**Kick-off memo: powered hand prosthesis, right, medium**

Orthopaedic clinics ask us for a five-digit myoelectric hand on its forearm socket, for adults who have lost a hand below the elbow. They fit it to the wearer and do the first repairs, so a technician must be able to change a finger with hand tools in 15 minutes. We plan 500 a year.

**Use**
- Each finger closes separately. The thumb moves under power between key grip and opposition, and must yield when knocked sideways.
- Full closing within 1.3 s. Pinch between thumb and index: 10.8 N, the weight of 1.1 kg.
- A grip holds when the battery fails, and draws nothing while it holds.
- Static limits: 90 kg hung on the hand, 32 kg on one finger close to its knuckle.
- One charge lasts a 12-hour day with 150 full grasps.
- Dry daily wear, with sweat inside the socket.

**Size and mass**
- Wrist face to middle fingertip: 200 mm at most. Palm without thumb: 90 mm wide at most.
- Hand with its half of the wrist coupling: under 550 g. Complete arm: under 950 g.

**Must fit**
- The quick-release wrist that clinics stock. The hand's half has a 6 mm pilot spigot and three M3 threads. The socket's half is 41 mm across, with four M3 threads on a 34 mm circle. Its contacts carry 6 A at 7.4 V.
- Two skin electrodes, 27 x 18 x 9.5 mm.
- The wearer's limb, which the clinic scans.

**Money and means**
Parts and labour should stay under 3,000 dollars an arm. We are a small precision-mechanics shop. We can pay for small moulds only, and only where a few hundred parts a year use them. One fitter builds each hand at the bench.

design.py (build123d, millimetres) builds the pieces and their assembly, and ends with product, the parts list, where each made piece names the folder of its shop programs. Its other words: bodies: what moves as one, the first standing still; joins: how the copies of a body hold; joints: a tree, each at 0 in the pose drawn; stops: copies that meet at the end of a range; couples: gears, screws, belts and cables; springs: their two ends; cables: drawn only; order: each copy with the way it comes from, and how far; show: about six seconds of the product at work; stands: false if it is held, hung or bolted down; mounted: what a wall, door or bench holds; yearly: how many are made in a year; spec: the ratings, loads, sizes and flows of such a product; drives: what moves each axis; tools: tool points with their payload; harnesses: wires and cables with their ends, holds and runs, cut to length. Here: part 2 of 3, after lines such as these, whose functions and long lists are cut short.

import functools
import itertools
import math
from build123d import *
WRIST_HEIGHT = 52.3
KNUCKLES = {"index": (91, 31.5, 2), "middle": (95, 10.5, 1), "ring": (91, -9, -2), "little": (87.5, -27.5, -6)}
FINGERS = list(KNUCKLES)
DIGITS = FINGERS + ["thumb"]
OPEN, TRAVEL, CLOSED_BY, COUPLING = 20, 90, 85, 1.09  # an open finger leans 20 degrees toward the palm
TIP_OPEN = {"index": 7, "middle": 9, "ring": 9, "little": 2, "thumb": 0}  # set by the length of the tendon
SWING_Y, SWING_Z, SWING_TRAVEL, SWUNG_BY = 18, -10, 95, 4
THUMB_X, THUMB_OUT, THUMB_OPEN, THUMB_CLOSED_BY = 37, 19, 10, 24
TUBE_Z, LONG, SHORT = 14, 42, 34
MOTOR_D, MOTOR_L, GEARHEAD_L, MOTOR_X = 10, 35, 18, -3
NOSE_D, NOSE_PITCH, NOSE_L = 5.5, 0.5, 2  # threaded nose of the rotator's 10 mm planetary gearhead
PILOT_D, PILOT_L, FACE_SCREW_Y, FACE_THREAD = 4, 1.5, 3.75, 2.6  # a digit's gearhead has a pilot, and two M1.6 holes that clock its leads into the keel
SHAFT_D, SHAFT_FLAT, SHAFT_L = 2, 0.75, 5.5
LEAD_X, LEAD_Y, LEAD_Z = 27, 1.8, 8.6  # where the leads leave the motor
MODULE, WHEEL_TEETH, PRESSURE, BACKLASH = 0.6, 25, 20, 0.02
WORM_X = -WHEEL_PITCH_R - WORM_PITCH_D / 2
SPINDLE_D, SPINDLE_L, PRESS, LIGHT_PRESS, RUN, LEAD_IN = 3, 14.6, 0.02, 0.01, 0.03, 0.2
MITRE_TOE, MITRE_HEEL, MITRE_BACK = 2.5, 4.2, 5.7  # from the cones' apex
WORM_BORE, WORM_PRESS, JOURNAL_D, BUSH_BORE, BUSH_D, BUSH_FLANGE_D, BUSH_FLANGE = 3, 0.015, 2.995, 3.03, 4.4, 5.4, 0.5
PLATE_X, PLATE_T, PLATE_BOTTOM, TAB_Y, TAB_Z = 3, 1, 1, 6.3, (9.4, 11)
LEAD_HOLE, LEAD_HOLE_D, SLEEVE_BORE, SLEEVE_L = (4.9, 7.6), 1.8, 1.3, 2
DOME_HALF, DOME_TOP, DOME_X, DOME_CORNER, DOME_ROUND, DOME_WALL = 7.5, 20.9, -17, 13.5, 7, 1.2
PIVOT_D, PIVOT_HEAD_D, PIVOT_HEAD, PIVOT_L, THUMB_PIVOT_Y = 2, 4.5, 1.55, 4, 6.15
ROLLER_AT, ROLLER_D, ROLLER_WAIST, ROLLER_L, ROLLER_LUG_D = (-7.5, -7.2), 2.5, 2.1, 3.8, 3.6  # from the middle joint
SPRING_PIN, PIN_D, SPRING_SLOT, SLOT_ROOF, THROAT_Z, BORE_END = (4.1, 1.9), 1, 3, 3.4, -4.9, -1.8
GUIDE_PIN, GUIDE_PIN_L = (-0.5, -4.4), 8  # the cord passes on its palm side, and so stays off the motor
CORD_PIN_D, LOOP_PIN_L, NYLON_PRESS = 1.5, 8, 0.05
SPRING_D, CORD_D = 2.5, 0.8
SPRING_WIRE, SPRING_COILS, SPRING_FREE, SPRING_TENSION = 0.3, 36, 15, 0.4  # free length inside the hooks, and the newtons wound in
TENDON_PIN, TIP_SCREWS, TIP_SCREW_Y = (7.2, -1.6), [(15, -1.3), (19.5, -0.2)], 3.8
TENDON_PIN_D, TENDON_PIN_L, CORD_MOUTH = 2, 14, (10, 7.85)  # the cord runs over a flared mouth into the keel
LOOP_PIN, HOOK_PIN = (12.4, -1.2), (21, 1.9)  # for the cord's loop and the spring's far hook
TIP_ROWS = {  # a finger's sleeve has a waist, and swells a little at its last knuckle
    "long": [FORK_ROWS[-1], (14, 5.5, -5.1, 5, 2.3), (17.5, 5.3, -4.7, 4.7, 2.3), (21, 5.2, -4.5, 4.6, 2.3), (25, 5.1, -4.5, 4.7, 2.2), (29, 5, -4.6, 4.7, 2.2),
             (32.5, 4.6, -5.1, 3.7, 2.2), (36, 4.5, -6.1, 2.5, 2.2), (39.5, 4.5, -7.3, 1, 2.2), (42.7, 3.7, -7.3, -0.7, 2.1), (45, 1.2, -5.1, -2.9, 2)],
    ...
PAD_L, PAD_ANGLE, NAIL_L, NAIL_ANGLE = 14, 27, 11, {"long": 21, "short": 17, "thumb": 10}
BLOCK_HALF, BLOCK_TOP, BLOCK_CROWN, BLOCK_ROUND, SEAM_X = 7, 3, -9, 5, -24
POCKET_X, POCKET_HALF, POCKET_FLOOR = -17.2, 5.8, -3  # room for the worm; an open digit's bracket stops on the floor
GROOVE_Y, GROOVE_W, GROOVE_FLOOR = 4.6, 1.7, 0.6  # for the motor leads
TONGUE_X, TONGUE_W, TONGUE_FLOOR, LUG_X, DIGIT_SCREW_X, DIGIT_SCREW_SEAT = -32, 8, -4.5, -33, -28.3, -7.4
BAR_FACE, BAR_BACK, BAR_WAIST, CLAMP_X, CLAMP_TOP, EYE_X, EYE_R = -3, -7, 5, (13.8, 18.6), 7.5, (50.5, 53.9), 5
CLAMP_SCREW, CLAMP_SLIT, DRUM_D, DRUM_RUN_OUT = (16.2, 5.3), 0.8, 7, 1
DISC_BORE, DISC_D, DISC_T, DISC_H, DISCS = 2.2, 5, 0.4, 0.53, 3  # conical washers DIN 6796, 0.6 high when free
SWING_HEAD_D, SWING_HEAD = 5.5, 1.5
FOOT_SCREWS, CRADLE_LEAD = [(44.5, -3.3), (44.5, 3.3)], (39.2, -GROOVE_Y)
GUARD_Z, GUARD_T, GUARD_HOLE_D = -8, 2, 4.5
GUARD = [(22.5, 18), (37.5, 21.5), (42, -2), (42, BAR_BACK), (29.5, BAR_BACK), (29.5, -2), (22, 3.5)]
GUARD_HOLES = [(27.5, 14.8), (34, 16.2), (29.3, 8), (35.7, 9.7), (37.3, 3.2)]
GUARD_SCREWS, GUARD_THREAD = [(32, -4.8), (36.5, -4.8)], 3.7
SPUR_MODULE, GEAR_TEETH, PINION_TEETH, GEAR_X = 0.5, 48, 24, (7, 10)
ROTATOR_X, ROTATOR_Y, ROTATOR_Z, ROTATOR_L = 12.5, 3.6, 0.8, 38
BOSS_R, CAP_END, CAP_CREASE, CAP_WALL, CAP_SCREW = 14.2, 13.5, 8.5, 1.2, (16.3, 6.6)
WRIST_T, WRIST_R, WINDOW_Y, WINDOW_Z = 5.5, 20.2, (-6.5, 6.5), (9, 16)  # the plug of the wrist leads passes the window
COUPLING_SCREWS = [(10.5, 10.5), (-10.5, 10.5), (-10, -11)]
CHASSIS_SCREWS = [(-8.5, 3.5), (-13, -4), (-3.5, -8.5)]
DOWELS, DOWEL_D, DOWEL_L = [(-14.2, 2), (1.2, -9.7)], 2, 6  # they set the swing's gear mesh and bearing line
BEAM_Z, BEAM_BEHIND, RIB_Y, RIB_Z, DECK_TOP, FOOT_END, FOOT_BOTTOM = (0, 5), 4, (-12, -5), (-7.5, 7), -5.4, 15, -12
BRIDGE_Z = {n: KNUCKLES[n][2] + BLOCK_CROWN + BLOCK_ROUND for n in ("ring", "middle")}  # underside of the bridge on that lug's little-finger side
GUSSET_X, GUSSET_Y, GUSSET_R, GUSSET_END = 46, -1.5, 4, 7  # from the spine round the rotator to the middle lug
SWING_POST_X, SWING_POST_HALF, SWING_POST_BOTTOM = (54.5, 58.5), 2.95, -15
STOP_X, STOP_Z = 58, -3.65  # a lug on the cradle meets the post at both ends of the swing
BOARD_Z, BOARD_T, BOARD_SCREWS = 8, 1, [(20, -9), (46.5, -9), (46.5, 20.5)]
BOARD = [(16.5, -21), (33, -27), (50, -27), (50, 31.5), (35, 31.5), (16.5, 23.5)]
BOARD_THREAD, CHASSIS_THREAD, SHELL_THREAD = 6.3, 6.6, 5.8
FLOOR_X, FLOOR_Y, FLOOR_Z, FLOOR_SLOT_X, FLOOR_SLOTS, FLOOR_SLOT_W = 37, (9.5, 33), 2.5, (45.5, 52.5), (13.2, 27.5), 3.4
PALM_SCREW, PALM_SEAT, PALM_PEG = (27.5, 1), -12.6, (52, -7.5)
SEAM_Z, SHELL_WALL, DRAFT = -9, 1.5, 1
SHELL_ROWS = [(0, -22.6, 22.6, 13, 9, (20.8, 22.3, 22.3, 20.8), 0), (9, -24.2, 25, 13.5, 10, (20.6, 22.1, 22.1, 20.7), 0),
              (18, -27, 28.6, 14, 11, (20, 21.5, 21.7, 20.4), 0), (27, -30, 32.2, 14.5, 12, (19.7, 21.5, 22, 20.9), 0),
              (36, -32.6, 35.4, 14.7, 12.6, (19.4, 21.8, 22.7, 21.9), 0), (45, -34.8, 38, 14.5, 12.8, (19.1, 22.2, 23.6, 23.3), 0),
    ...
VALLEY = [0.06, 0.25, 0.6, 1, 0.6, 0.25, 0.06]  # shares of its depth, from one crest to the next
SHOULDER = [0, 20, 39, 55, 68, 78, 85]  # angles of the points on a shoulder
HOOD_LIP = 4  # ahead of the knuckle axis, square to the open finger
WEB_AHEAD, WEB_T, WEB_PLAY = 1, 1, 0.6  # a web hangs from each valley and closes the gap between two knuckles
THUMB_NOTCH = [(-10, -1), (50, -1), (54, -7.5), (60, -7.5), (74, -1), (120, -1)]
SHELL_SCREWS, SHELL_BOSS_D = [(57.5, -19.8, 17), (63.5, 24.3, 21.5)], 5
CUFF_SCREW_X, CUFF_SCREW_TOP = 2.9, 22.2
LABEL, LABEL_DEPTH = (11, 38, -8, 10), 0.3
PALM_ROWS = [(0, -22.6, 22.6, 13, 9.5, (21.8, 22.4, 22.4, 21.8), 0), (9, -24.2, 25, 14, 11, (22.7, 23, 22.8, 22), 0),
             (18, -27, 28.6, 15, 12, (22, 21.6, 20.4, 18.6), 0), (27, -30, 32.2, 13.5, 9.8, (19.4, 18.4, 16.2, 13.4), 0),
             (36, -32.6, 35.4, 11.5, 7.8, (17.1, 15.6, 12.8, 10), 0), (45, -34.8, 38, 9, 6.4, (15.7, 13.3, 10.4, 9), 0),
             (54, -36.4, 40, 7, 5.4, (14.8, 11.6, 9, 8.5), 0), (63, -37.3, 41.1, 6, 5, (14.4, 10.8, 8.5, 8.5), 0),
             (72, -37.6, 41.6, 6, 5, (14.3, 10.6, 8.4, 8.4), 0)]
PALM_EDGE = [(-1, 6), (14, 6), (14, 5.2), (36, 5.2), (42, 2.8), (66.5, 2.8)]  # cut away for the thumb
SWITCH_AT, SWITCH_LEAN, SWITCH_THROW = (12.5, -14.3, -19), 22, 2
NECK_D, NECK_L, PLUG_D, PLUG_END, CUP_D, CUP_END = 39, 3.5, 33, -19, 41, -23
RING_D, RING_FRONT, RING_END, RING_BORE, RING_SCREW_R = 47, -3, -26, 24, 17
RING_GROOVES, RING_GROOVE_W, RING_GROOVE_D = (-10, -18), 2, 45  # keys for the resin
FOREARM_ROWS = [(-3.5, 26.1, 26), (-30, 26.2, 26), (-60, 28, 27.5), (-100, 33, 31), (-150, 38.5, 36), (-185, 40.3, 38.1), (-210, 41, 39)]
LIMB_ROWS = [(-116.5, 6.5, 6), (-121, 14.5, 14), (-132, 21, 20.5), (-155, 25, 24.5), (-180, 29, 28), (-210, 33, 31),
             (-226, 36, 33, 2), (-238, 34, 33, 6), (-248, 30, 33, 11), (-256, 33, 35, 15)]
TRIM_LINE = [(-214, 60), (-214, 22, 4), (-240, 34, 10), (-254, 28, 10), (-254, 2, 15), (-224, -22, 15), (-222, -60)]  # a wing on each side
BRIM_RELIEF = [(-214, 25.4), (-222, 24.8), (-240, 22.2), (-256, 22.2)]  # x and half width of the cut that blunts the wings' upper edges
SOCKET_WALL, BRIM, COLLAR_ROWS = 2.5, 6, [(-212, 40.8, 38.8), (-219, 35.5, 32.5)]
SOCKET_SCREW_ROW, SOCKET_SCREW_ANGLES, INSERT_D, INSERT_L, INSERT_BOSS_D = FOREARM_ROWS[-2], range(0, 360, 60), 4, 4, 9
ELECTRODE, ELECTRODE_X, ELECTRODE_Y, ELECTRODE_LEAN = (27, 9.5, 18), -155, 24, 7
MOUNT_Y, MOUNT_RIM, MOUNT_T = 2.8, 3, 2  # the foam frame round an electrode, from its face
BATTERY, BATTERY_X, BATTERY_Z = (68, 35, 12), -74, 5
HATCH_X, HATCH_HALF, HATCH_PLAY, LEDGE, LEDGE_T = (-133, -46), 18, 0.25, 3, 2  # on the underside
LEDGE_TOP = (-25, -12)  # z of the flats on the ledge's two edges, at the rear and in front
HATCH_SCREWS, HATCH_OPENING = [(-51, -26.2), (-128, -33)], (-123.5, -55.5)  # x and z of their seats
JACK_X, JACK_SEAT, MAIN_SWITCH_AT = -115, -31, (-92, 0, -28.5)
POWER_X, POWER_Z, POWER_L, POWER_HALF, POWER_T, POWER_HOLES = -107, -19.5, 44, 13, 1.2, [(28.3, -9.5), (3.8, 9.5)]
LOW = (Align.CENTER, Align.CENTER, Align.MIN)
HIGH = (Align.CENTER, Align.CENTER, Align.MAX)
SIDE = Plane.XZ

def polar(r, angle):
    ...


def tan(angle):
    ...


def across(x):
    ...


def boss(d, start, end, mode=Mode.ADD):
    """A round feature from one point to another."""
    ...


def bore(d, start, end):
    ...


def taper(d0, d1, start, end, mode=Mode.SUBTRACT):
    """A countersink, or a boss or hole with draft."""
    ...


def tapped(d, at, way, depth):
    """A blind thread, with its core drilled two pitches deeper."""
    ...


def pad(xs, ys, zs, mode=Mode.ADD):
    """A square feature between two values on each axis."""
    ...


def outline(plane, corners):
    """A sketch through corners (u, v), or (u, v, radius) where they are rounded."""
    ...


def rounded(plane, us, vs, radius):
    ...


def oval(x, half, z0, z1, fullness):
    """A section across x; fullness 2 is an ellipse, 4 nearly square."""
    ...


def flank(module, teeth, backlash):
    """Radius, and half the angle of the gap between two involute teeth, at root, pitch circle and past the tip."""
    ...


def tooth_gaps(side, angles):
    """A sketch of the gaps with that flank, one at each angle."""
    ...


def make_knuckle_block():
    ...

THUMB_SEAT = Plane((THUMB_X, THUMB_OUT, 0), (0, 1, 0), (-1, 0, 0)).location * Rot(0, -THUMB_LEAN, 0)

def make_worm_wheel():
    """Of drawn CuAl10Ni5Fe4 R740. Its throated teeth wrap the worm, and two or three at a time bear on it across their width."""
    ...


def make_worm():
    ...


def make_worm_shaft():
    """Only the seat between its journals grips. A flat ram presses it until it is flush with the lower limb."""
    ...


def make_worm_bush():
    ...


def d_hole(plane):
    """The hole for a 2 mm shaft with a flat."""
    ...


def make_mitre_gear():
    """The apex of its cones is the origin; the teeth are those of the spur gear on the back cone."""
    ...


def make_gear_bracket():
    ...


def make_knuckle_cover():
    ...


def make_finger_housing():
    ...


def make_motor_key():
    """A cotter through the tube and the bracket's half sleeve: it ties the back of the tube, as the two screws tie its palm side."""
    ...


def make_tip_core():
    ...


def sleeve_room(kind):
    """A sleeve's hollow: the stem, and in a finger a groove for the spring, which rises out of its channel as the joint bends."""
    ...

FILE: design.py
def tip_cover(kind):
    """A rubber sleeve with the fixed last bend, a flat pad and a flat nail."""
    end, _, low, high, _ = TIP_ROWS[kind][-1]
    with BuildPart() as cover:
        loft([oval(*row) for row in TIP_ROWS[kind]])
        start = low + 0.8
        extrude(outline(SIDE, [(end + 1, start + tan(PAD_ANGLE)), (end - PAD_L, start - PAD_L * tan(PAD_ANGLE)), (end + 1, -15)]), 10, both=True, mode=Mode.SUBTRACT)
        root = high + 0.6 + NAIL_L * tan(NAIL_ANGLE[kind])
        extrude(outline(SIDE, [(end, high + 0.6), (end - NAIL_L, root, 1), (end - NAIL_L - 2, root + 5), (end, root + 5)]), 10, both=True, mode=Mode.SUBTRACT)
        add(sleeve_room(kind), mode=Mode.SUBTRACT)
        for x, z in TIP_SCREWS:
            bore(3.4, (x, 0, z), (x, 10, z))
    return cover.part


def make_tip_cover():
    return tip_cover("long")


def make_little_tip_cover():
    return tip_cover("short")


def make_thumb_tip_cover():
    return tip_cover("thumb")


def pin(d, length, edge=0.1):
    """A plain pin about its middle."""
    with BuildPart() as part:
        Cylinder(d / 2, length)
        chamfer(part.edges().filter_by(GeomType.CIRCLE), edge)
    return part.part


def make_spindle():
    return pin(SPINDLE_D, SPINDLE_L, 0.3)


def make_pivot():
    """Its head is the fork's journal; its shank is knurled to hold in the nylon."""
    with BuildPart() as pivot:
        Cylinder((PIVOT_D + PRESS) / 2, PIVOT_L, align=LOW)
        Cylinder(PIVOT_HEAD_D / 2, PIVOT_HEAD, align=HIGH)
        chamfer(pivot.edges().sort_by(Axis.Z)[-1], 0.2)
    return pivot.part


def make_roller():
    with BuildPart() as roller:
        with BuildSketch(SIDE):
            with BuildLine():
                Polyline((ROLLER_D / 2, ROLLER_L / 2), (0, ROLLER_L / 2), (0, -ROLLER_L / 2), (ROLLER_D / 2, -ROLLER_L / 2))
                ThreePointArc((ROLLER_D / 2, -ROLLER_L / 2), (ROLLER_WAIST / 2, 0), (ROLLER_D / 2, ROLLER_L / 2))
            make_face()
        revolve(axis=Axis.Z)
        Hole(PIN_D / 2 + 0.05)
    return roller.part


def spring_span(bend):
    """From the pin in the tube to the pin in the tip, with the middle joint bent so far."""
    hook = (Rot(0, bend, 0) * Pos(HOOK_PIN[0], 0, HOOK_PIN[1])).position
    return (hook - Vector(SPRING_PIN[0], 0, SPRING_PIN[1])).length


SPRING_L = round(spring_span(TIP_OPEN["little"] + COUPLING * CLOSED_BY) - PIN_D, 1)


def make_return_spring():
    # Drawn between its two pins; each hook goes a pin's width further
    with BuildPart() as spring:
        Cylinder(SPRING_D / 2, SPRING_L, align=LOW)
        Cylinder(SPRING_D / 2 - SPRING_WIRE, SPRING_L, align=LOW, mode=Mode.SUBTRACT)
    return spring.part


# ---------------------------------------------------------------- thumb swing

def make_thumb_cradle():
    with BuildPart() as cradle:
        plan = [(CLAMP_X[0], BAR_WAIST), (33, BAR_WAIST, 4), (37, BLOCK_HALF, 2), (EYE_X[1], BLOCK_HALF, 2), (EYE_X[1], STOP_Z), (STOP_X, STOP_Z), (STOP_X, GUARD_Z, 2),
                (29.5, GUARD_Z), (24, -BAR_WAIST, 4), (CLAMP_X[0], -BAR_WAIST)]
        extrude(outline(SIDE.offset(-BAR_FACE), plan), BAR_FACE - BAR_BACK)
        pad(CLAMP_X, (BAR_FACE, CLAMP_TOP), (-BAR_WAIST, BAR_WAIST))
        pad(EYE_X, (BAR_FACE, 0), (-EYE_R, EYE_R))
        boss(2 * EYE_R, (EYE_X[0], 0, 0), (EYE_X[1], 0, 0))
        bore(BUSH_D, (EYE_X[0], 0, 0), (EYE_X[1], 0, 0))
        # The slit clamp on the gear's drum is the slip clutch. Its disc springs give 220 N over 0.2 mm, for 0.6 N m at the thumb, and take up wear.
        bore(DRUM_D, (CLAMP_X[0], 0, 0), (CLAMP_X[1] + DRUM_RUN_OUT, 0, 0))
        pad(CLAMP_X, (0, CLAMP_TOP), (-CLAMP_SLIT / 2, CLAMP_SLIT / 2), Mode.SUBTRACT)
        bore(2.2, (*CLAMP_SCREW, 0), (*CLAMP_SCREW, -BAR_WAIST))
        bore(2, (*CLAMP_SCREW, 0), (*CLAMP_SCREW, BAR_WAIST))
        for x, z in FOOT_SCREWS:
            bore(2.2, (x, BAR_BACK, z), (x, BAR_FACE, z))
            bore(4.2, (x, BAR_BACK, z), (x, BAR_BACK + 2, z))
        bore(LEAD_HOLE_D, (CRADLE_LEAD[0], BAR_BACK, CRADLE_LEAD[1]), (CRADLE_LEAD[0], BAR_FACE, CRADLE_LEAD[1]))
        for at in GUARD_SCREWS:
            tapped(1.6, (*at, GUARD_Z), (0, 0, 1), GUARD_THREAD)
    return cradle.part


def guard_blank():
    with BuildPart() as guard:
        extrude(outline(Plane.XY, [(*corner, r) for corner, r in zip(GUARD, (4, 4, 2, 1, 1, 2, 3))]), GUARD_T)
        with Locations(*GUARD_HOLES):
            Hole(GUARD_HOLE_D / 2)
    return guard.part


def make_thumb_guard():
    with BuildPart() as guard:
        add(guard_blank())
        for at in GUARD_SCREWS:
            bore(1.7, (*at, 0), (*at, GUARD_T))
            taper(3.2, 1.7, (*at, 0), (*at, 0.75))
    return guard.part


def spur_gear(teeth):
    with BuildPart() as gear:
        Cylinder(SPUR_MODULE * (teeth + 2) / 2, GEAR_X[1] - GEAR_X[0], align=LOW)
        gaps = tooth_gaps(flank(SPUR_MODULE, teeth, BACKLASH), [(k + 0.5) * 360 / teeth for k in range(teeth)])
        extrude(gaps, GEAR_X[1] - GEAR_X[0], dir=(0, 0, 1), mode=Mode.SUBTRACT)
    return gear.part


# Diameter, from and to along the hand: journal for a 684 bearing, its shoulder, the clutch drum and its shoulder.
GEAR_STEPS = [(4 - RUN, WRIST_T - 4, WRIST_T), (5.4, WRIST_T, GEAR_X[0]), (DRUM_D, CLAMP_X[0], CLAMP_X[1]), (DRUM_D + 1.6, GEAR_X[1], CLAMP_X[0])]


def make_swing_gear():
    with BuildPart() as gear:
        add(spur_gear(GEAR_TEETH))
        for d, start, end in GEAR_STEPS:
            boss(d, (0, 0, start - GEAR_X[0]), (0, 0, end - GEAR_X[0]))
        ends = gear.edges().sort_by(Axis.Z)
        chamfer([ends[0], ends[-1]], 0.3)
    return gear.part


def make_swing_pinion():
    with BuildPart() as pinion:
        add(spur_gear(PINION_TEETH))
        extrude(d_hole(Plane.XY), GEAR_X[1] - GEAR_X[0], mode=Mode.SUBTRACT)
    return pinion.part


SWING_PIN_L = SWING_POST_X[1] - EYE_X[0]


def make_swing_pin():
    """Its knurled head stops on the post."""
    with BuildPart() as part:
        Cylinder((SPINDLE_D - LIGHT_PRESS) / 2, SWING_PIN_L, align=LOW)
        chamfer(part.edges().sort_by(Axis.Z)[-1], 0.3)
        Cylinder(SWING_HEAD_D / 2, SWING_HEAD, align=HIGH)
    return part.part


def make_rotator_cover():
    """Stands on the wrist plate's boss, about the swing axis, and is open toward the pinion."""
    ear = (CAP_SCREW[0] - SWING_Y, CAP_SCREW[1] - SWING_Z)
    with BuildPart() as cover:
        revolve(outline(Plane.XY, [(WRIST_T, 0), (WRIST_T, BOSS_R), (CAP_CREASE, BOSS_R - 0.06), (CAP_END, BOSS_R - 0.6, 1.5), (CAP_END, 0)]), Axis.X)
        extrude(rounded(across(WRIST_T), (ear[0] - 2.2, ear[0] + 2.2), (10, ear[1] + 2.2), 2), CAP_WALL)
        revolve(outline(Plane.XY, [(WRIST_T, 0), (WRIST_T, BOSS_R - CAP_WALL), (CAP_END - CAP_WALL, BOSS_R - CAP_WALL - 0.3, 1), (CAP_END - CAP_WALL, 0)]), Axis.X, mode=Mode.SUBTRACT)
        extrude(outline(across(WRIST_T), [(-5.2, 20), (-5.2, 4), (0, 0), (-5.2, -3), (-20, -10), (-20, 20)]), 10, mode=Mode.SUBTRACT)
        bore(DRUM_D + 2.2, (WRIST_T, 0, 0), (CAP_END, 0, 0))
        bore(2.2, (WRIST_T, *ear), (CAP_END, *ear))
    return cover.part


# ---------------------------------------------------------------- palm

def make_wrist_plate():
    with BuildPart() as plate:
        with BuildSketch(across(0)) as face:
            Circle(WRIST_R)
            with Locations((SWING_Y, SWING_Z)):
                Circle(BOSS_R)
            fillet([v for v in face.vertices() if abs(math.hypot(v.X, v.Y) - WRIST_R) < 0.01 and abs(math.hypot(v.X - SWING_Y, v.Y - SWING_Z) - BOSS_R) < 0.01], 1.3)
        extrude(amount=WRIST_T)
        bore(9 + RUN, (WRIST_T, SWING_Y, SWING_Z), (WRIST_T - 4, SWING_Y, SWING_Z))  # seat of a 684 bearing, with room for retaining compound
        bore(7, (WRIST_T, SWING_Y, SWING_Z), (WRIST_T - 4.5, SWING_Y, SWING_Z))
        extrude(rounded(across(0), WINDOW_Y, WINDOW_Z, 1.6), WRIST_T, mode=Mode.SUBTRACT)
        bore(6, (0, 0, 0), (WRIST_T, 0, 0))  # pilot of the coupling
        bore(2, (0, *CAP_SCREW), (WRIST_T, *CAP_SCREW))
        bore(2, (CUFF_SCREW_X, 0, WINDOW_Z[1]), (CUFF_SCREW_X, 0, WRIST_R))
        for at in COUPLING_SCREWS + CHASSIS_SCREWS:
            bore(3.2, (0, *at), (WRIST_T, *at))
        for at in DOWELS:
            bore(DOWEL_D + 0.02, (0, *at), (WRIST_T, *at))
        for at in COUPLING_SCREWS:
            bore(6, (WRIST_T, *at), (WRIST_T - 3, *at))
        for at in CHASSIS_SCREWS:
            bore(6, (0, *at), (3.2, *at))
    return plate.part


def make_chassis():
    with BuildPart() as chassis:
        # The cross beam steps from lug to lug.
        (ix, iy, _), (mx, my, _), (rx, ry, _), (lx, ly, _) = KNUCKLES.values()
        h, back = BLOCK_HALF, LUG_X - BEAM_BEHIND
        beam = [(ix + SEAM_X, iy + h), (ix + SEAM_X, my + h, 1.6), (mx + SEAM_X, my + h), (mx + SEAM_X, my - h), (rx + SEAM_X, my - h, 1.6), (rx + SEAM_X, ry - h),
                (lx + SEAM_X, ry - h, 1.6), (lx + SEAM_X, ly - h), (lx + back, ly - h + 2, 4), (lx + back, RIB_Y[1]), (rx + back, RIB_Y[1]), (mx + back, ry + h),
                (mx + back, SWING_Y - SWING_POST_HALF, 1.6), (SWING_POST_X[0], SWING_Y - SWING_POST_HALF), (SWING_POST_X[0], iy + h, 3.5)]
        extrude(outline(Plane.XY.offset(BEAM_Z[0]), beam), BEAM_Z[1] - BEAM_Z[0])
        for x, y, z in KNUCKLES.values():
            lug = [(y - h, BEAM_Z[0]), (y - h, z + BLOCK_CROWN, BLOCK_ROUND), (y + h, z + BLOCK_CROWN, BLOCK_ROUND), (y + h, BEAM_Z[0])]
            extrude(outline(across(x + LUG_X), lug), SEAM_X - LUG_X)
        # Under the palm cover two bridges tie the little and middle lugs to the ring lug and the spine
        pad((lx + LUG_X, lx + SEAM_X), (ly + h, RIB_Y[0]), (BRIDGE_Z["ring"], BEAM_Z[0]))
        bridge = [(GUSSET_X, RIB_Y[1]), (mx + back, GUSSET_Y, GUSSET_R), (mx + back, GUSSET_END), (rx + SEAM_X, GUSSET_END), (rx + SEAM_X, RIB_Y[1])]
        extrude(outline(Plane.XY.offset(BRIDGE_Z["middle"]), bridge), BEAM_Z[1] - BRIDGE_Z["middle"])
        # Spine, foot, deck and the wall for the thumb's rotator
        pad((WRIST_T, rx + LUG_X), RIB_Y, (RIB_Z[0], BEAM_Z[1]))
        pad((WRIST_T, lx + back), RIB_Y, RIB_Z)
        pad((WRIST_T, FOOT_END), (-16.5, RIB_Y[0]), (RIB_Z[0], BEAM_Z[1]))
        pad((WRIST_T, FOOT_END), (-7, 3.4), (FOOT_BOTTOM, RIB_Z[0]))
        pad((WRIST_T, FOOT_END), (RIB_Y[1], 0), (RIB_Z[0], DECK_TOP))
        extrude(outline(Plane.XY.offset(RIB_Z[0]), [(ROTATOR_X - NOSE_L, RIB_Y[1]), (ROTATOR_X - NOSE_L, 4.5), (PALM_SCREW[0] + 3.5, 4.5, 3.5), (PALM_SCREW[0] + 3.5, RIB_Y[1])]), DECK_TOP - RIB_Z[0])
        pad((ROTATOR_X - NOSE_L, ROTATOR_X), (RIB_Y[1], ROTATOR_Y + 4.4), (RIB_Z[0], BEAM_Z[1]))
        boss(7, (*PALM_SCREW, RIB_Z[0]), (*PALM_SCREW, PALM_SEAT))
        pad(SWING_POST_X, (SWING_Y - SWING_POST_HALF, SWING_Y + SWING_POST_HALF), (SWING_POST_BOTTOM, BEAM_Z[0]))
        # A slotted floor shields the board behind the thumb.
        floor = [(FLOOR_X, FLOOR_Y[0], 2), (mx + back, FLOOR_Y[0]), (mx + back, FLOOR_Y[1]), (FLOOR_X, FLOOR_Y[1], 8)]
        extrude(outline(Plane.XY.offset(FLOOR_Z), floor), BEAM_Z[1] - FLOOR_Z)
        for y in FLOOR_SLOTS:
            extrude(rounded(Plane.XY.offset(FLOOR_Z), FLOOR_SLOT_X, (y - FLOOR_SLOT_W / 2, y + FLOOR_SLOT_W / 2), 1.6), BEAM_Z[1] - FLOOR_Z, mode=Mode.SUBTRACT)
        for at, bottom in zip(BOARD_SCREWS, (RIB_Z[0], RIB_Z[0], FLOOR_Z)):
            boss(5, (*at, bottom), (*at, BOARD_Z))
            tapped(2, (*at, BOARD_Z), (0, 0, -1), BOARD_THREAD)
        for x, y, z in KNUCKLES.values():
            w = TONGUE_W / 2
            seat = [(x + TONGUE_X - 0.3, y - w, 2.6), (x + SEAM_X - 1, y - w), (x + SEAM_X, y - w - 1.4), (x + SEAM_X, y + w + 1.4), (x + SEAM_X - 1, y + w), (x + TONGUE_X - 0.3, y + w, 2.6)]
            extrude(outline(Plane.XY.offset(z + TONGUE_FLOOR), seat), 20, mode=Mode.SUBTRACT)
            extrude(rounded(Plane.XY.offset(z + GROOVE_FLOOR), (x + TONGUE_X + 1, x + SEAM_X + 3), (y, y + 6), 2.6), 20, mode=Mode.SUBTRACT)  # for the leads
            bore(3.2, (x + DIGIT_SCREW_X, y, z + BLOCK_CROWN), (x + DIGIT_SCREW_X, y, z))
            bore(6.1, (x + DIGIT_SCREW_X, y, z + BLOCK_CROWN), (x + DIGIT_SCREW_X, y, z + DIGIT_SCREW_SEAT))
        for x, y, _ in SHELL_SCREWS:
            tapped(2, (x, y, BEAM_Z[1]), (0, 0, -1), SHELL_THREAD)
        for at in CHASSIS_SCREWS:
            tapped(3, (WRIST_T, *at), (1, 0, 0), CHASSIS_THREAD)
        for at in DOWELS:
            bore(DOWEL_D, (WRIST_T, *at), (WRIST_T + DOWEL_L / 2, *at))  # H7, for m6 dowels
        bore(3, (*PALM_SCREW, PALM_SEAT), (*PALM_SCREW, DECK_TOP))
        bore(2.7, (*PALM_PEG, RIB_Z[0]), (*PALM_PEG, RIB_Z[0] + 3))
        bore(NOSE_D, (ROTATOR_X - NOSE_L, ROTATOR_Y, ROTATOR_Z), (ROTATOR_X, ROTATOR_Y, ROTATOR_Z))
        bore(SPINDLE_D, (SWING_POST_X[0], SWING_Y, SWING_Z), (SWING_POST_X[1], SWING_Y, SWING_Z))
        bore(2, (sum(SWING_POST_X) / 2, SWING_Y, SWING_POST_BOTTOM), (sum(SWING_POST_X) / 2, SWING_Y, SWING_Z))
    return chassis.part


def cover_section(row, rim, wall, side):
    """A cover's section: two flanks with draft, two shoulders, four crests and three valleys. side -1 turns it to the palm."""
    x, y0, y1, wide, high, crests, depth = row
    ys = [k[1] for k in KNUCKLES.values()][::-1]
    ys = [y0 + wide + (y - ys[0]) / (ys[-1] - ys[0]) * (y1 - y0 - 2 * wide) for y in ys]
    crown = lambda y: sum(z * math.prod((y - b) / (a - b) for b in ys if b != a) for a, z in zip(ys, crests))
    hooded = depth / SHELL_ROWS[-1][-1]
    top = lambda y, crest: crown(y) + hooded * (crest - crown(y))

    def shoulder(edge, y, crest):
        foot = top(edge, crest) - high
        leaned = lambda z: edge + math.copysign(tan(DRAFT), y - edge) * (z - side * SEAM_Z)
        arc = [(y + (leaned(foot) - y) * c, s) for c, s in (polar(1, a) for a in SHOULDER)]
        return [(leaned(z), z) for z in (rim + (foot - rim) * f for f in (0, 0.4, 0.75))] + [(v, top(v, crest) - high * (1 - s)) for v, s in arc]

    points = shoulder(y0, ys[0], crests[0])
    for k in range(3):
        points.append((ys[k], crests[k]))
        for i, share in enumerate(VALLEY, 1):
            y = ys[k] + (ys[k + 1] - ys[k]) * i / 8
            points.append((y, top(y, (crests[k + (i > 4)] + crests[k + (i > 3)]) / 2) - depth * share))
    points = [Vector(x, y, z) for y, z in points + [(ys[3], crests[3])] + shoulder(y1, ys[3], crests[3])[::-1]]
    steps = [(b - a).normalized() for a, b in zip(points, points[1:])]
    ways = [(a + b).normalized() for a, b in zip(steps[:1] + steps, steps + steps[-1:])]
    points = [Vector(x, p.Y + wall * w.Z, side * (p.Z - wall * w.Y * (p.Z > rim))) for p, w in zip(points, ways)]
    return Face(Wire([Edge.make_spline(points, parameters=list(range(len(points)))), Edge.make_line(points[-1], points[0])]))


@functools.cache
def shell_form(wall=0):
    with BuildPart() as form:
        loft([cover_section(row, SEAM_Z - 1 - wall, wall, 1) for row in SHELL_ROWS])
    return form.part

@functools.cache
def palm_form(wall=0):
    with BuildPart() as form:
        for rows in (PALM_ROWS[:2], PALM_ROWS[1:]):  # the cuff meets the palm in a crease
            loft([cover_section(row, -4 - wall, wall, -1) for row in rows])
    return form.part


def thumb_notch():
    """What the back shell leaves free for the thumb and its rotator."""
    rear, front = THUMB_NOTCH[0][0], THUMB_NOTCH[-1][0]
    with BuildPart() as notch:
        extrude(outline(SIDE.offset(-60), THUMB_NOTCH + [(front, -20), (rear, -20)]), 50)
        plan = outline(Plane.XY, [(rear, 0), (rear, BOSS_R + 0.8), (CAP_END + 0.4, BOSS_R + 0.8), (CAP_END + 1.8, 0)])
        revolve(Pos(0, SWING_Y, SWING_Z) * Rot(180, 0, 0) * plan, Axis((0, SWING_Y, SWING_Z), (1, 0, 0)))
    return notch.part


def shell_limits():
    """The room that the back shell may take: above the seam, behind the hoods' lips and clear of the thumb."""
    ys = [k[1] for k in KNUCKLES.values()]
    edges = [50] + [(a + b) / 2 for a, b in zip(ys, ys[1:])] + [-50]
    with BuildPart() as limits:
        for (x, _, z), y1, y0 in zip(KNUCKLES.values(), edges, edges[1:]):
            lip = lambda height: x + HOOD_LIP / math.cos(math.radians(OPEN)) + (height - z) * tan(OPEN)
            extrude(outline(SIDE.offset(-y1), [(0.2, SEAM_Z), (lip(SEAM_Z), SEAM_Z, 5), (lip(35), 35), (0.9, 35)]), y1 - y0)
        add(thumb_notch(), mode=Mode.SUBTRACT)
    return limits.part


def make_back_shell():
    cuff = lambda z: (CUFF_SCREW_X, 0, z)
    with BuildPart() as label:
        extrude(rounded(Plane.XY.offset(15), LABEL[:2], LABEL[2:], 2), 15)
        add(shell_form(LABEL_DEPTH), mode=Mode.SUBTRACT)
    with BuildPart() as room:
        add(shell_form(SHELL_WALL))
        for x, y, seat in SHELL_SCREWS:
            taper(SHELL_BOSS_D - 0.5, SHELL_BOSS_D, (x, y, BEAM_Z[1]), (x, y, seat))
            taper(6.8, 7.2, (x, y, seat - 1.3), (x, y, seat + 8))
        taper(4.2, 4.4, cuff(WRIST_R), cuff(CUFF_SCREW_TOP))
        for (x0, y0, z0), (x1, y1, _) in itertools.pairwise(KNUCKLES.values()):
            rear, front, y, half = max(x0, x1) + SEAM_X + 0.5, min(x0, x1) + WEB_AHEAD, (y0 + y1) / 2, (y0 - y1) / 2 - DOME_HALF - WEB_PLAY
            tee = [(rear, WEB_T / 2), (front - WEB_T, WEB_T / 2), (front - WEB_T, half), (front, half)]
            extrude(outline(Plane.XY.offset(z0), [(x, y + s * v) for s in (1, -1) for x, v in tee[::s]]), 24, taper=-0.6, mode=Mode.SUBTRACT)
    with BuildPart() as shell:
        add(shell_form())
        add(shell_limits(), mode=Mode.INTERSECT)
        add(room.part, mode=Mode.SUBTRACT)
        add(label.part, mode=Mode.SUBTRACT)
        for x, y, seat in SHELL_SCREWS:
            taper(2.2, 2.5, (x, y, BEAM_Z[1]), (x, y, seat))
            taper(4.4, 4.8, (x, y, seat), (x, y, seat + 8))
        bore(2.2, cuff(WRIST_R), cuff(CUFF_SCREW_TOP))
        taper(2.2, 3.8, cuff(CUFF_SCREW_TOP - 0.8), cuff(CUFF_SCREW_TOP))
        bore(3.8, cuff(CUFF_SCREW_TOP), cuff(CUFF_SCREW_TOP + 2))
    return shell.part


SWITCH = Pos(SWITCH_AT) * Rot(180 - SWITCH_LEAN, 0, 0)  # its face is z = 0 and looks out of the palm


def switch_window(face):
    """The dish for a fingertip and the window for the slider."""
    extrude(rounded(face.offset(1), (-3.7, 3.7), (-6, 6), 0.8), 6, dir=(0, 0, -1), mode=Mode.SUBTRACT)
    extrude(rounded(face.offset(0.5), (-1.9, 1.9), (-3.2, 3.2), 0.3), 3, dir=(0, 0, -1), both=True, mode=Mode.SUBTRACT)


def palm_limits():
    """The room that the palm cover may take: below the seam, round the lugs and clear of the thumb."""
    (rx, ry, _), (lx, ly, _) = KNUCKLES["ring"], KNUCKLES["little"]
    h, gap = BLOCK_HALF + 0.3, LUG_X - 0.3
    steps = [(PALM_EDGE[-1][0], ry + h), (rx + gap, ry + h), (rx + gap, ry - h), (lx + SEAM_X, ry - h), (lx + SEAM_X, ly + h), (lx + gap, ly + h), (lx + gap, -45), (0.2, -45)]
    with BuildPart() as limits:
        extrude(outline(Plane.XY.offset(-30), [(0.2, PALM_EDGE[0][1])] + PALM_EDGE[1:] + steps), 26)
        pad((-1, 80), (-50, -17), (SEAM_Z - 0.1, 0), Mode.SUBTRACT)
        bore(2 * BOSS_R + 1.6, (-1, SWING_Y, SWING_Z), (CAP_END + 0.4, SWING_Y, SWING_Z))
    return limits.part


def make_palm_cover():
    face = Plane(SWITCH)
    with BuildPart() as room:
        add(palm_form(SHELL_WALL))
        taper(8.2, 8.6, (*PALM_SCREW, PALM_SEAT), (*PALM_SCREW, -22))
        taper(2.4, 2.7, (*PALM_PEG, RIB_Z[0] + 2), (*PALM_PEG, -20))
        extrude(rounded(face, (-4.8, 4.8), (-7.5, 7.5), 1), 6, dir=(0, 0, -1), mode=Mode.SUBTRACT)
    with BuildPart() as cover:
        add(palm_form())
        add(palm_limits(), mode=Mode.INTERSECT)
        add(room.part, mode=Mode.SUBTRACT)
        bore(3.3, (*PALM_SCREW, PALM_SEAT), (*PALM_SCREW, -22))
        taper(6.1, 6.4, (*PALM_SCREW, PALM_SEAT - 2), (*PALM_SCREW, -22))
        switch_window(face)
    return cover.part


def make_controller_board():
    with BuildPart() as board:
        extrude(outline(Plane.XY, BOARD), BOARD_T)
        with Locations(*BOARD_SCREWS):
            Hole(1.1)
    return board.part


# ---------------------------------------------------------------- socket

RING_SCREWS = [polar(RING_SCREW_R, a) for a in (60, 120, 240, 300)]


def make_lamination_ring():
    with BuildPart() as ring:
        boss(RING_D, (RING_FRONT, 0, 0), (RING_END, 0, 0))
        bore(CUP_D + 0.05, (RING_FRONT, 0, 0), (CUP_END, 0, 0))
        chamfer(ring.edges().group_by(Axis.X)[-1], 0.5)
        bore(RING_BORE, (CUP_END, 0, 0), (RING_END, 0, 0))
        with BuildSketch():
            with Locations(*[(x, RING_GROOVE_D / 2) for x in RING_GROOVES]):
                Rectangle(RING_GROOVE_W, 3, align=(Align.MIN, Align.MIN))
        revolve(axis=Axis.X, mode=Mode.SUBTRACT)
        for at in RING_SCREWS:
            bore(3.2, (CUP_END, *at), (RING_END, *at))
    return ring.part


def limb(rows, wall=0):
    section = lambda x, half_y, half_z, rise=0: oval(x, half_y - wall, rise + wall - half_z, rise + half_z - wall, 2)
    with BuildPart() as form:
        loft([section(*row) for row in rows])
    return form.part


def socket_screw_seat(angle):
    """On the shell's skin, looking out."""
    x, half_y, half_z = SOCKET_SCREW_ROW
    c, s = polar(1, angle)
    return Plane((x, *polar(1 / math.hypot(c / half_y, s / half_z) - 0.2, angle)), x_dir=(1, 0, 0), z_dir=(0, c, s))


def along(plane, *heights):
    return [plane.offset(h).origin for h in heights]


ELBOW_X, SHOULDER_X, LINER_END = FOREARM_ROWS[-1][0], RING_END - 2, LIMB_ROWS[0][0] + SOCKET_WALL
SOCKET_SEATS = [socket_screw_seat(angle) for angle in SOCKET_SCREW_ANGLES]
HATCH_SEATS = [Plane((x, 0, z), x_dir=(1, 0, 0), z_dir=(0, 0, -1)) for x, z in HATCH_SCREWS]
INSERT_TOP = -SOCKET_WALL - 0.1  # under a screw's seat
ELECTRODE_SEATS = [Rot(turn, 0, 0) * Pos(ELECTRODE_X, ELECTRODE_Y, 0) * Rot(0, 0, -ELECTRODE_LEAN) for turn in (0, 180)]
MOUNT_SEATS = [seat * Pos(0, MOUNT_Y, 0) * Rot(-90, 0, 0) for seat in ELECTRODE_SEATS]
MAIN_SWITCH = Pos(MAIN_SWITCH_AT) * Rot(180, 0, -90)
POWER_SCREWS = [(POWER_X + x, y) for x, y in POWER_HOLES]
POWER_BOARD = [(0, -POWER_HALF), (POWER_L, -POWER_HALF), (POWER_L, POWER_HALF), (0, POWER_HALF)]


def forearm_room():
    """The hollow behind the ring's shoulder, less the ribs and stops that take the battery."""
    length, width, height = BATTERY
    front, rear = BATTERY_X + length / 2, BATTERY_X - length / 2 + 14
    with BuildPart() as room:
        add(limb(FOREARM_ROWS, SOCKET_WALL))
        pad((0, SHOULDER_X), (-40, 40), (-40, 40), Mode.SUBTRACT)
        for s in (-1, 1):
            for end, y, z in ((rear, width / 2 - 3, -height / 2 - 1), (rear, width / 2 + 0.2, 0), (rear, width / 2 - 3, height / 2 + 1.3), (front, width / 2 - 3, 0)):
                pad((SHOULDER_X, end), (s * y, s * 40), (BATTERY_Z + z - 1, BATTERY_Z + z + 1), Mode.SUBTRACT)
    return room.part


def hatch_field(xs, half, grow=0):
    with BuildPart() as form:
        extrude(rounded(Plane.XY.offset(-8), (xs[0] - grow, xs[1] + grow), (-half - grow, half + grow), half - 11 + grow), -40)
    return form.part


def make_forearm_shell():
    """Its length and girth are the wearer's."""
    with BuildPart() as ledge:
        add(limb(FOREARM_ROWS, 1))
        add(hatch_field(HATCH_X, HATCH_HALF, 2), mode=Mode.INTERSECT)
        add(limb(FOREARM_ROWS, SOCKET_WALL + LEDGE_T), mode=Mode.SUBTRACT)
        rear, front = HATCH_X[0] - LEDGE, HATCH_X[1] + LEDGE
        extrude(outline(SIDE, [(rear, LEDGE_TOP[0]), (front, LEDGE_TOP[1]), (front, 0), (rear, 0)]), 30, both=True, mode=Mode.SUBTRACT)
        for seat in HATCH_SEATS:
            boss(INSERT_BOSS_D - 0.5, *along(seat, -1.5, INSERT_TOP - INSERT_L))
    with BuildPart() as recess:
        add(hatch_field(HATCH_X, HATCH_HALF))
        add(limb(FOREARM_ROWS, SOCKET_WALL), mode=Mode.SUBTRACT)
    with BuildPart() as shell:
        add(limb(FOREARM_ROWS))
        fillet(shell.edges().group_by(Axis.X)[-1], 1.5)
        add(forearm_room(), mode=Mode.SUBTRACT)
        # The ring's seat. Its grooves face the ring's, so that the resin sets into two keys
        bore(RING_D + 0.3, (0, 0, 0), (RING_END, 0, 0))
        bore(RING_D - 4, (0, 0, 0), (SHOULDER_X, 0, 0))
        for x in RING_GROOVES:
            bore(RING_D + 1.8, (x, 0, 0), (x + RING_GROOVE_W, 0, 0))
        add(ledge.part)
        add(recess.part, mode=Mode.SUBTRACT)
        add(hatch_field(HATCH_OPENING, HATCH_HALF - LEDGE), mode=Mode.SUBTRACT)
        for seat in HATCH_SEATS:
            bore(INSERT_D, *along(seat, 0, INSERT_TOP - INSERT_L))
        for seat in SOCKET_SEATS:
            bore(3.4, *along(seat, 0, -5))
            bore(6.2, *along(seat, 0, 2))
    return shell.part


def make_hatch():
    """Printed with the shell. It carries jack, main switch and power board, and brings every plug of the socket out with it."""
    with BuildPart() as posts:
        for at in POWER_SCREWS:
            boss(5.5, (*at, POWER_Z), (*at, -40))
        boss(15, (JACK_X, 0, JACK_SEAT + SOCKET_WALL), (JACK_X, 0, -40))
        extrude(rounded(Plane(MAIN_SWITCH).offset(-2), (-4.5, 4.5), (-7, 7), 1), 8)
        add(limb(FOREARM_ROWS, 1), mode=Mode.INTERSECT)
    with BuildPart() as hatch:
        add(limb(FOREARM_ROWS))
        add(hatch_field(HATCH_X, HATCH_HALF, -HATCH_PLAY), mode=Mode.INTERSECT)
        add(limb(FOREARM_ROWS, SOCKET_WALL), mode=Mode.SUBTRACT)
        add(posts.part)
        for at in POWER_SCREWS:
            bore(1.7, (*at, POWER_Z), (*at, POWER_Z - 6))
        bore(8.2, (JACK_X, 0, -20), (JACK_X, 0, -40))
        bore(11, (JACK_X, 0, JACK_SEAT), (JACK_X, 0, -40))
        with Locations(MAIN_SWITCH):
            Box(6, 10.4, 3, align=HIGH, mode=Mode.SUBTRACT)
        switch_window(Plane(MAIN_SWITCH))
        for seat in HATCH_SEATS:
            bore(3.3, *along(seat, 0, -5))
            bore(6.2, *along(seat, 0, 2))
    return hatch.part


def make_power_board():
    with BuildPart() as board:
        extrude(outline(Plane.XY, POWER_BOARD), POWER_T)
        with Locations(*POWER_HOLES):
            Hole(1.25)
    return board.part


def electrode_field(plane, rim):
    length, _, width = ELECTRODE
    return rounded(plane, (-length / 2 - rim, length / 2 + rim), (-width / 2 - rim, width / 2 + rim), 1 + rim)


def make_inner_socket():
    """The cup for the residual limb. Its wings spring over the elbow's condyles and hang the arm on them; its collar bears on the shell."""
    with BuildPart() as lugs:
        pad((ELBOW_X, ELBOW_X + BRIM), (-50, 50), (-50, 50))
        for seat in SOCKET_SEATS:
            taper(INSERT_BOSS_D, INSERT_BOSS_D + 6, *along(seat, -1, -12), Mode.ADD)
        add(limb(FOREARM_ROWS, SOCKET_WALL + 0.1), mode=Mode.INTERSECT)
    with BuildPart() as liner:
        add(limb([(LINER_END, *LIMB_ROWS[0][1:]), (LIMB_ROWS[1][0] + 1, *LIMB_ROWS[1][1:]), *LIMB_ROWS[2:]], -SOCKET_WALL))
        add(lugs.part)
        for rows in itertools.pairwise([FOREARM_ROWS[-1], *COLLAR_ROWS]):
            add(limb(rows))
        for seat in map(Plane, MOUNT_SEATS):
            extrude(electrode_field(seat.offset(MOUNT_T), MOUNT_RIM + 1.2), -8)
        add(limb(LIMB_ROWS), mode=Mode.SUBTRACT)
        extrude(outline(SIDE, TRIM_LINE + [(-270, -60), (-270, 60)]), 60, both=True, mode=Mode.SUBTRACT)  # this edge is buffed round at the fitting
        extrude(outline(Plane.XY.offset(15), BRIM_RELIEF + [(x, -y) for x, y in BRIM_RELIEF[::-1]]), 45, mode=Mode.SUBTRACT)
        for seat in map(Plane, MOUNT_SEATS):
            extrude(electrode_field(seat, MOUNT_RIM), 6, mode=Mode.SUBTRACT)
            extrude(electrode_field(seat, 0.5), -8, mode=Mode.SUBTRACT)
        for seat in SOCKET_SEATS:  # blind, with about 3 mm of wall left toward the skin
            bore(INSERT_D, *along(seat, 0, INSERT_TOP - INSERT_L - 0.3))
    return liner.part


def make_electrode_mount():
    """A frame of closed-cell foam: it shuts sweat out, and lets the electrode give way to the limb by a millimetre."""
    with BuildPart() as mount:
        extrude(electrode_field(Plane.XY, MOUNT_RIM), MOUNT_T)
        extrude(electrode_field(Plane.XY, 0), MOUNT_T, mode=Mode.SUBTRACT)
    return mount.part


# ---------------------------------------------------------------- bought parts

def gearmotor(length, digit):
    """Its face is x = 0 and its shaft points to -x."""
    with BuildPart() as motor:
        boss(MOTOR_D, (0, 0, 0), (length, 0, 0))
        chamfer(motor.edges().filter_by(GeomType.CIRCLE), 0.3)
        boss(PILOT_D - RUN if digit else NOSE_D, (0, 0, 0), (-PILOT_L if digit else -NOSE_L, 0, 0))
        bore(SHAFT_D, (-NOSE_L, 0, 0), (4, 0, 0))
        with BuildSketch():
            with Locations((length - MOTOR_L + GEARHEAD_L, MOTOR_D / 2)):
                Rectangle(0.4, 0.4)
        revolve(axis=Axis.X, mode=Mode.SUBTRACT)
        if digit:
            pad((LEAD_X - MOTOR_X, LEAD_X - MOTOR_X + 1.5), (LEAD_Y - 0.6, LEAD_Y + 0.6), (LEAD_Z - TUBE_Z - 0.3, -4))
            for s in (-1, 1):
                bore(1.6, (0, s * FACE_SCREW_Y, 0), (FACE_THREAD, s * FACE_SCREW_Y, 0))
    return motor.part


def make_digit_gearmotor():
    return gearmotor(MOTOR_L, True)


def make_rotator_gearmotor():
    return gearmotor(ROTATOR_L, False)


def make_output_shaft():
    """Along z from the gearhead's face, pointing to -z."""
    with BuildPart() as shaft:
        boss(SHAFT_D - RUN, (0, 0, 4), (0, 0, -SHAFT_L))
        pad((SHAFT_FLAT, SHAFT_D), (-SHAFT_D, SHAFT_D), (-SHAFT_L, WORM_X + MITRE_BACK - MOTOR_X), Mode.SUBTRACT)
    return shaft.part


def make_wrist_plug():
    """The hand's half of the quick-release wrist: neck, ratchet ring, ball groove and coaxial bush."""
    with BuildPart() as plug:
        boss(NECK_D, (0, 0, 0), (-NECK_L - 1, 0, 0))
        boss(PLUG_D, (0, 0, 0), (PLUG_END, 0, 0))
        chamfer(plug.edges().sort_by(Axis.X)[0], 1)
        boss(5.96, (0, 0, 0), (2, 0, 0))
        with Locations(across(-14)):
            Torus(PLUG_D / 2, 1.5, mode=Mode.SUBTRACT)
        with Locations(across(PLUG_END)):
            with PolarLocations(PLUG_D / 2, 24):
                Cylinder(1.2, 4, align=LOW, mode=Mode.SUBTRACT)
        bore(8.1, (PLUG_END, 0, 0), (-6, 0, 0))
        for at in COUPLING_SCREWS:
            bore(3, (0, *at), (-7, *at))
    return plug.part


def make_wrist_cup():
    """The socket's half, with the four-pole coaxial pin."""
    with BuildPart() as cup:
        boss(CUP_D, (-NECK_L - 1, 0, 0), (CUP_END, 0, 0))
        bore(PLUG_D + 0.1, (0, 0, 0), (PLUG_END, 0, 0))
        boss(8, (PLUG_END, 0, 0), (-7, 0, 0))
        boss(16, (CUP_END, 0, 0), (RING_END, 0, 0))
        for at in RING_SCREWS:
            bore(3, (CUP_END, *at), (CUP_END + 3.8, *at))
    return cup.part


def soft_box(size, radius):
    with BuildPart() as box:
        Box(*size)
        fillet(box.edges(), radius)
    return box.part


def make_battery():
    return soft_box(BATTERY, 1.5)


def make_battery_pad():
    """Foam, 9 mm thick when free: squeezed by a third, it keeps the battery against its stops."""
    with BuildPart() as foam:
        pad((LINER_END, BATTERY_X - BATTERY[0] / 2), (-6, 6), (-3, 7))
    return foam.part


def make_electrode():
    """Its face is y = 0, and its three contacts look to -y."""
    with BuildPart() as electrode:
        with Locations((0, ELECTRODE[1] / 2, 0)):
            add(soft_box(ELECTRODE, 1))
        with Locations(*[(x, 0, 0) for x in (-9, 0, 9)]):
            add(soft_box((4, 0.8, 12), 0.3))
    return electrode.part


def make_charging_jack():
    with BuildPart() as jack:
        for d, z0, z1 in ((10, 0, 2), (8, -8, 0), (6.5, -13, -8)):
            boss(d, (0, 0, z0), (0, 0, z1))
        bore(5.6, (0, 0, 2), (0, 0, -7))
        boss(2, (0, 0, -7), (0, 0, 0))
    return jack.part


def make_jack_nut():
    with BuildPart() as nut:
        with BuildSketch():
            RegularPolygon(6.5, 6, major_radius=False)
            Circle(4, mode=Mode.SUBTRACT)
        extrude(amount=4)
    return nut.part


def make_switch():
    with BuildPart() as switch:
        Box(5.6, 10, 3.6, align=HIGH)
        Box(3.1, 3 + SWITCH_THROW, 1.5, align=HIGH, mode=Mode.SUBTRACT)
    return switch.part


def make_switch_slider():
    with BuildPart() as slider:
        pad((-1.5, 1.5), (-1.5, 1.5), (-1.5, 2))
        with Locations(*[(0, y, 2) for y in (-0.8, 0, 0.8)]):
            Box(3, 0.3, 0.4, mode=Mode.SUBTRACT)
    return slider.part


def ring(inside, outside, width):
    with BuildPart() as part:
        Cylinder(outside / 2, width, align=LOW)
        Cylinder(inside / 2, width, align=LOW, mode=Mode.SUBTRACT)
    return part.part


def dowel(d, length):
    with BuildPart() as part:
        with Locations((0, 0, length / 2)):
            add(pin(d, length, d / 10))
    return part.part


def coiled_pin(d, length):
    with BuildPart() as part:
        add(dowel(d, length))
        Hole(d / 4)
    return part.part


def screw(kind, d, length):
    """The face that bears is z = 0."""
    with BuildPart() as part:
        Cylinder(d / 2, length, align=HIGH)
        chamfer(part.edges().sort_by(Axis.Z)[0], d * (0.4 if kind == "pan" else 0.12))
        top = {"cap": d, "button": 0.55 * d, "pan": 0.8 * d, "sunk": 0}[kind]
        if kind == "sunk":
            Cone(d / 2, 0.94 * d, 0.44 * d, align=HIGH)
        elif kind == "cap":
            Cylinder({1.6: 3, 2: 3.8, 3: 5.5}[d] / 2, top, align=LOW)
        else:
            Cylinder(0.95 * d, top, align=LOW)
            fillet(part.edges().sort_by(Axis.Z)[-1], 0.45 * d)
        with BuildSketch(Plane.XY.offset(top)):
            RegularPolygon(0.44 * d, 6)
            if kind == "button":
                with PolarLocations(0.45 * d, 6, start_angle=30):
                    Circle(0.15 * d, mode=Mode.SUBTRACT)
        extrude(amount=-0.4 * d, mode=Mode.SUBTRACT)
    return part.part


def make_disc_spring():
    """About its middle, as squeezed."""
    with BuildPart() as part:
        top = DISC_H / 2
        revolve(outline(SIDE, [(DISC_BORE / 2, top), (DISC_BORE / 2, top - DISC_T), (DISC_D / 2, -top), (DISC_D / 2, DISC_T - top)]), Axis.Z)
    return part.part


def make_insert():
    with BuildPart() as part:
        Cylinder(INSERT_D / 2, INSERT_L, align=HIGH)
        Hole(1.5)
    return part.part


def make_set_screw():
    with BuildPart() as part:
        Cylinder(1, 3, align=HIGH)
        with BuildSketch():
            RegularPolygon(0.5, 6)
        extrude(amount=-1.2, mode=Mode.SUBTRACT)
    return part.part


# ---------------------------------------------------------------- places

def facing(frame, origin, z_way, x_way=None):
    return frame * Plane(origin, x_dir=x_way, z_dir=z_way).location


def at(frame, *point):
    return [round(v, 3) for v in (frame * Pos(*point)).position]


def way(frame, *vector):
    return [round(v, 5) for v in (frame * Pos(*vector)).position - frame.position]


def crosswise(frame, place, length):
    """A pin's place across a digit."""
    return facing(frame, (place[0], -length / 2, place[1]), (0, 1, 0))


X, Y, Z = Vector(1, 0, 0), Vector(0, 1, 0), Vector(0, 0, 1)
HAND = Pos(0, 0, WRIST_HEIGHT)
CRADLE = HAND * Pos(0, SWING_Y, SWING_Z) * Rot(-SWUNG_BY, 0, 0)
CLOSED = {n: THUMB_CLOSED_BY if n == "thumb" else CLOSED_BY for n in DIGITS}
LENGTH = {n: SHORT if n == "little" else LONG for n in DIGITS}
BLOCK = {n: HAND * Pos(KNUCKLES[n]) for n in FINGERS} | {"thumb": CRADLE * THUMB_SEAT}
TUBE = {n: BLOCK[n] * Rot(0, OPEN + CLOSED[n], 0) for n in DIGITS}
JOINT = {n: TUBE[n] * Pos(LENGTH[n], 0, TUBE_Z) for n in DIGITS}
TIP = {n: JOINT[n] * Rot(0, TIP_OPEN[n] + COUPLING * CLOSED[n] * (n in FINGERS), 0) for n in DIGITS}
WORM = {n: TUBE[n] * Pos(WORM_X, 0, 0) * Rot(0, 0, WHEEL_TEETH * CLOSED[n]) for n in DIGITS}
OUTPUT = {n: facing(TUBE[n], (MOTOR_X, 0, TUBE_Z), X, Y) * Rot(0, 0, WHEEL_TEETH * CLOSED[n]) for n in DIGITS}
HOOKS = {n: (Vector(at(JOINT[n], SPRING_PIN[0], 0, SPRING_PIN[1])), Vector(at(TIP[n], HOOK_PIN[0], 0, HOOK_PIN[1]))) for n in DIGITS}
SPRING = {n: Plane(a + (b - a).normalized() * PIN_D / 2, z_dir=b - a).location for n, (a, b) in HOOKS.items()}
MESH_ANGLE = math.degrees(math.atan2(ROTATOR_Z - SWING_Z, ROTATOR_Y - SWING_Y))
GEAR = facing(HAND, (GEAR_X[0], SWING_Y, SWING_Z), X, Y) * Rot(0, 0, MESH_ANGLE)
PINION = facing(HAND, (GEAR_X[0], ROTATOR_Y, ROTATOR_Z), X, Y) * Rot(0, 0, MESH_ANGLE + 180 / PINION_TEETH)
REAR_BEARING, SWING_BUSH = facing(CRADLE, (WRIST_T, 0, 0), -X), facing(CRADLE, (EYE_X[1], 0, 0), -X)
SLEEVES = {n: [facing(TUBE[n], (PLATE_X - 0.5, *LEAD_HOLE), X), facing(BLOCK[n], (POCKET_X - 0.5, GROOVE_Y, GROOVE_FLOOR + LEAD_HOLE_D / 2), -X)] for n in DIGITS}
CRADLE_SLEEVE = facing(CRADLE, (CRADLE_LEAD[0], BAR_BACK + SLEEVE_L - 0.3, CRADLE_LEAD[1]), -Y)
CLUTCH = facing(CRADLE, (*CLAMP_SCREW, -BAR_WAIST), -Z)
JACK = facing(HAND, (JACK_X, 0, JACK_SEAT), -Z)

if __name__ == "__main__":
    knuckle_block, wheel, spindle, bracket, bush = make_knuckle_block(), make_worm_wheel(), make_spindle(), make_gear_bracket(), make_worm_bush()
    worm, worm_shaft, mitre, motor, output = make_worm(), make_worm_shaft(), make_mitre_gear(), make_digit_gearmotor(), make_output_shaft()
    tube, knuckle_cover, key, core, tip = make_finger_housing(), make_knuckle_cover(), make_motor_key(), make_tip_core(), make_tip_cover()
    pivot, tendon_pin, roller, spring, electrode = make_pivot(), dowel(TENDON_PIN_D, TENDON_PIN_L), make_roller(), make_return_spring(), make_electrode()
    roller_pin, spring_pin, sleeve = coiled_pin(PIN_D, 8), coiled_pin(PIN_D, 6), ring(SLEEVE_BORE, LEAD_HOLE_D - 0.04, SLEEVE_L)
    flange_screw, cross_screw, dome_screw, tip_screw = screw("cap", 1.6, 4), screw("cap", 1.6, 10), screw("sunk", 1.6, 5), screw("pan", 1.6, 8)
    button, cap_3, short_2, foot_screw, socket_screw = screw("button", 3, 8), screw("cap", 3, 8), screw("cap", 2, 5), screw("cap", 2, 5), screw("button", 3, 6)
    guide_pin, loop_pin = dowel(CORD_PIN_D, GUIDE_PIN_L), dowel(CORD_PIN_D, LOOP_PIN_L)
    insert, mount, switch, slider = make_insert(), make_electrode_mount(), make_switch(), make_switch_slider()
    assembly = Compound(children=[
        HAND * make_forearm_shell(),  # Forearm shell-1
        HAND * make_inner_socket(),  # Inner socket-1
        *[HAND * seat.offset(INSERT_TOP).location * insert for seat in SOCKET_SEATS],  # Socket insert
        *[HAND * seat.location * socket_screw for seat in SOCKET_SEATS],  # Socket screw
        *[HAND * seat * electrode for seat in ELECTRODE_SEATS],  # Electrode
        *[HAND * seat * mount for seat in MOUNT_SEATS],  # Electrode mount
        HAND * Pos(BATTERY_X, 0, BATTERY_Z) * make_battery(),  # Battery-1
        HAND * make_battery_pad(),  # Battery pad-1
        HAND * make_hatch(),  # Hatch-1
        *[HAND * seat.offset(INSERT_TOP).location * insert for seat in HATCH_SEATS],  # Hatch insert
        *[HAND * seat.location * socket_screw for seat in HATCH_SEATS],  # Hatch screw
        HAND * Pos(POWER_X, 0, POWER_Z) * make_power_board(),  # Power board-1
        *[HAND * Pos(*p, POWER_Z + POWER_T) * screw("pan", 2.2, 6.5) for p in POWER_SCREWS],  # Power board screw
        HAND * MAIN_SWITCH * switch,  # Main switch-1
        HAND * MAIN_SWITCH * Pos(0, -SWITCH_THROW / 2, 0) * slider,  # Main switch slider-1
        JACK * make_charging_jack(),  # Charging jack-1
        JACK * Pos(0, 0, -6.5) * make_jack_nut(),  # Jack nut-1
        HAND * make_lamination_ring(),  # Lamination ring-1
        HAND * make_wrist_cup(),  # Wrist cup-1
        *[facing(HAND, (RING_END, *p), -X) * screw("cap", 3, 6) for p in RING_SCREWS],  # Ring screw
        HAND * make_wrist_plug(),  # Wrist plug-1
        HAND * make_wrist_plate(),  # Wrist plate-1
        *[facing(HAND, (WRIST_T - 3, *p), X) * cap_3 for p in COUPLING_SCREWS],  # Coupling screw
        HAND * make_chassis(),  # Chassis-1
        *[facing(HAND, (3.2, *p), -X) * cap_3 for p in CHASSIS_SCREWS],  # Chassis screw
        *[facing(HAND, (WRIST_T - DOWEL_L / 2, *p), X) * dowel(DOWEL_D, DOWEL_L) for p in DOWELS],  # Chassis dowel
        HAND * Pos(0, 0, BOARD_Z) * make_controller_board(),  # Controller board-1
        *[HAND * Pos(*p, BOARD_Z + BOARD_T) * short_2 for p in BOARD_SCREWS],  # Board screw
        HAND * make_back_shell(),  # Back shell-1
        HAND * Pos(SHELL_SCREWS[0]) * screw("cap", 2, 16),  # Short shell screw-1
        HAND * Pos(SHELL_SCREWS[1]) * screw("cap", 2, 20),  # Long shell screw-1
        HAND * Pos(CUFF_SCREW_X, 0, CUFF_SCREW_TOP) * screw("sunk", 2, 5),  # Cuff screw-1
        HAND * make_palm_cover(),  # Palm cover-1
        facing(HAND, (*PALM_SCREW, PALM_SEAT - 2), -Z) * button,  # Palm screw-1
        HAND * SWITCH * switch,  # Switch-1
        HAND * SWITCH * Pos(0, -SWITCH_THROW / 2, 0) * slider,  # Switch slider-1
        HAND * Pos(ROTATOR_X, ROTATOR_Y, ROTATOR_Z) * make_rotator_gearmotor(),  # Rotator gearmotor-1
        PINION * Pos(0, 0, ROTATOR_X - GEAR_X[0]) * output,  # Rotator shaft-1
        PINION * make_swing_pinion(),  # Swing pinion-1
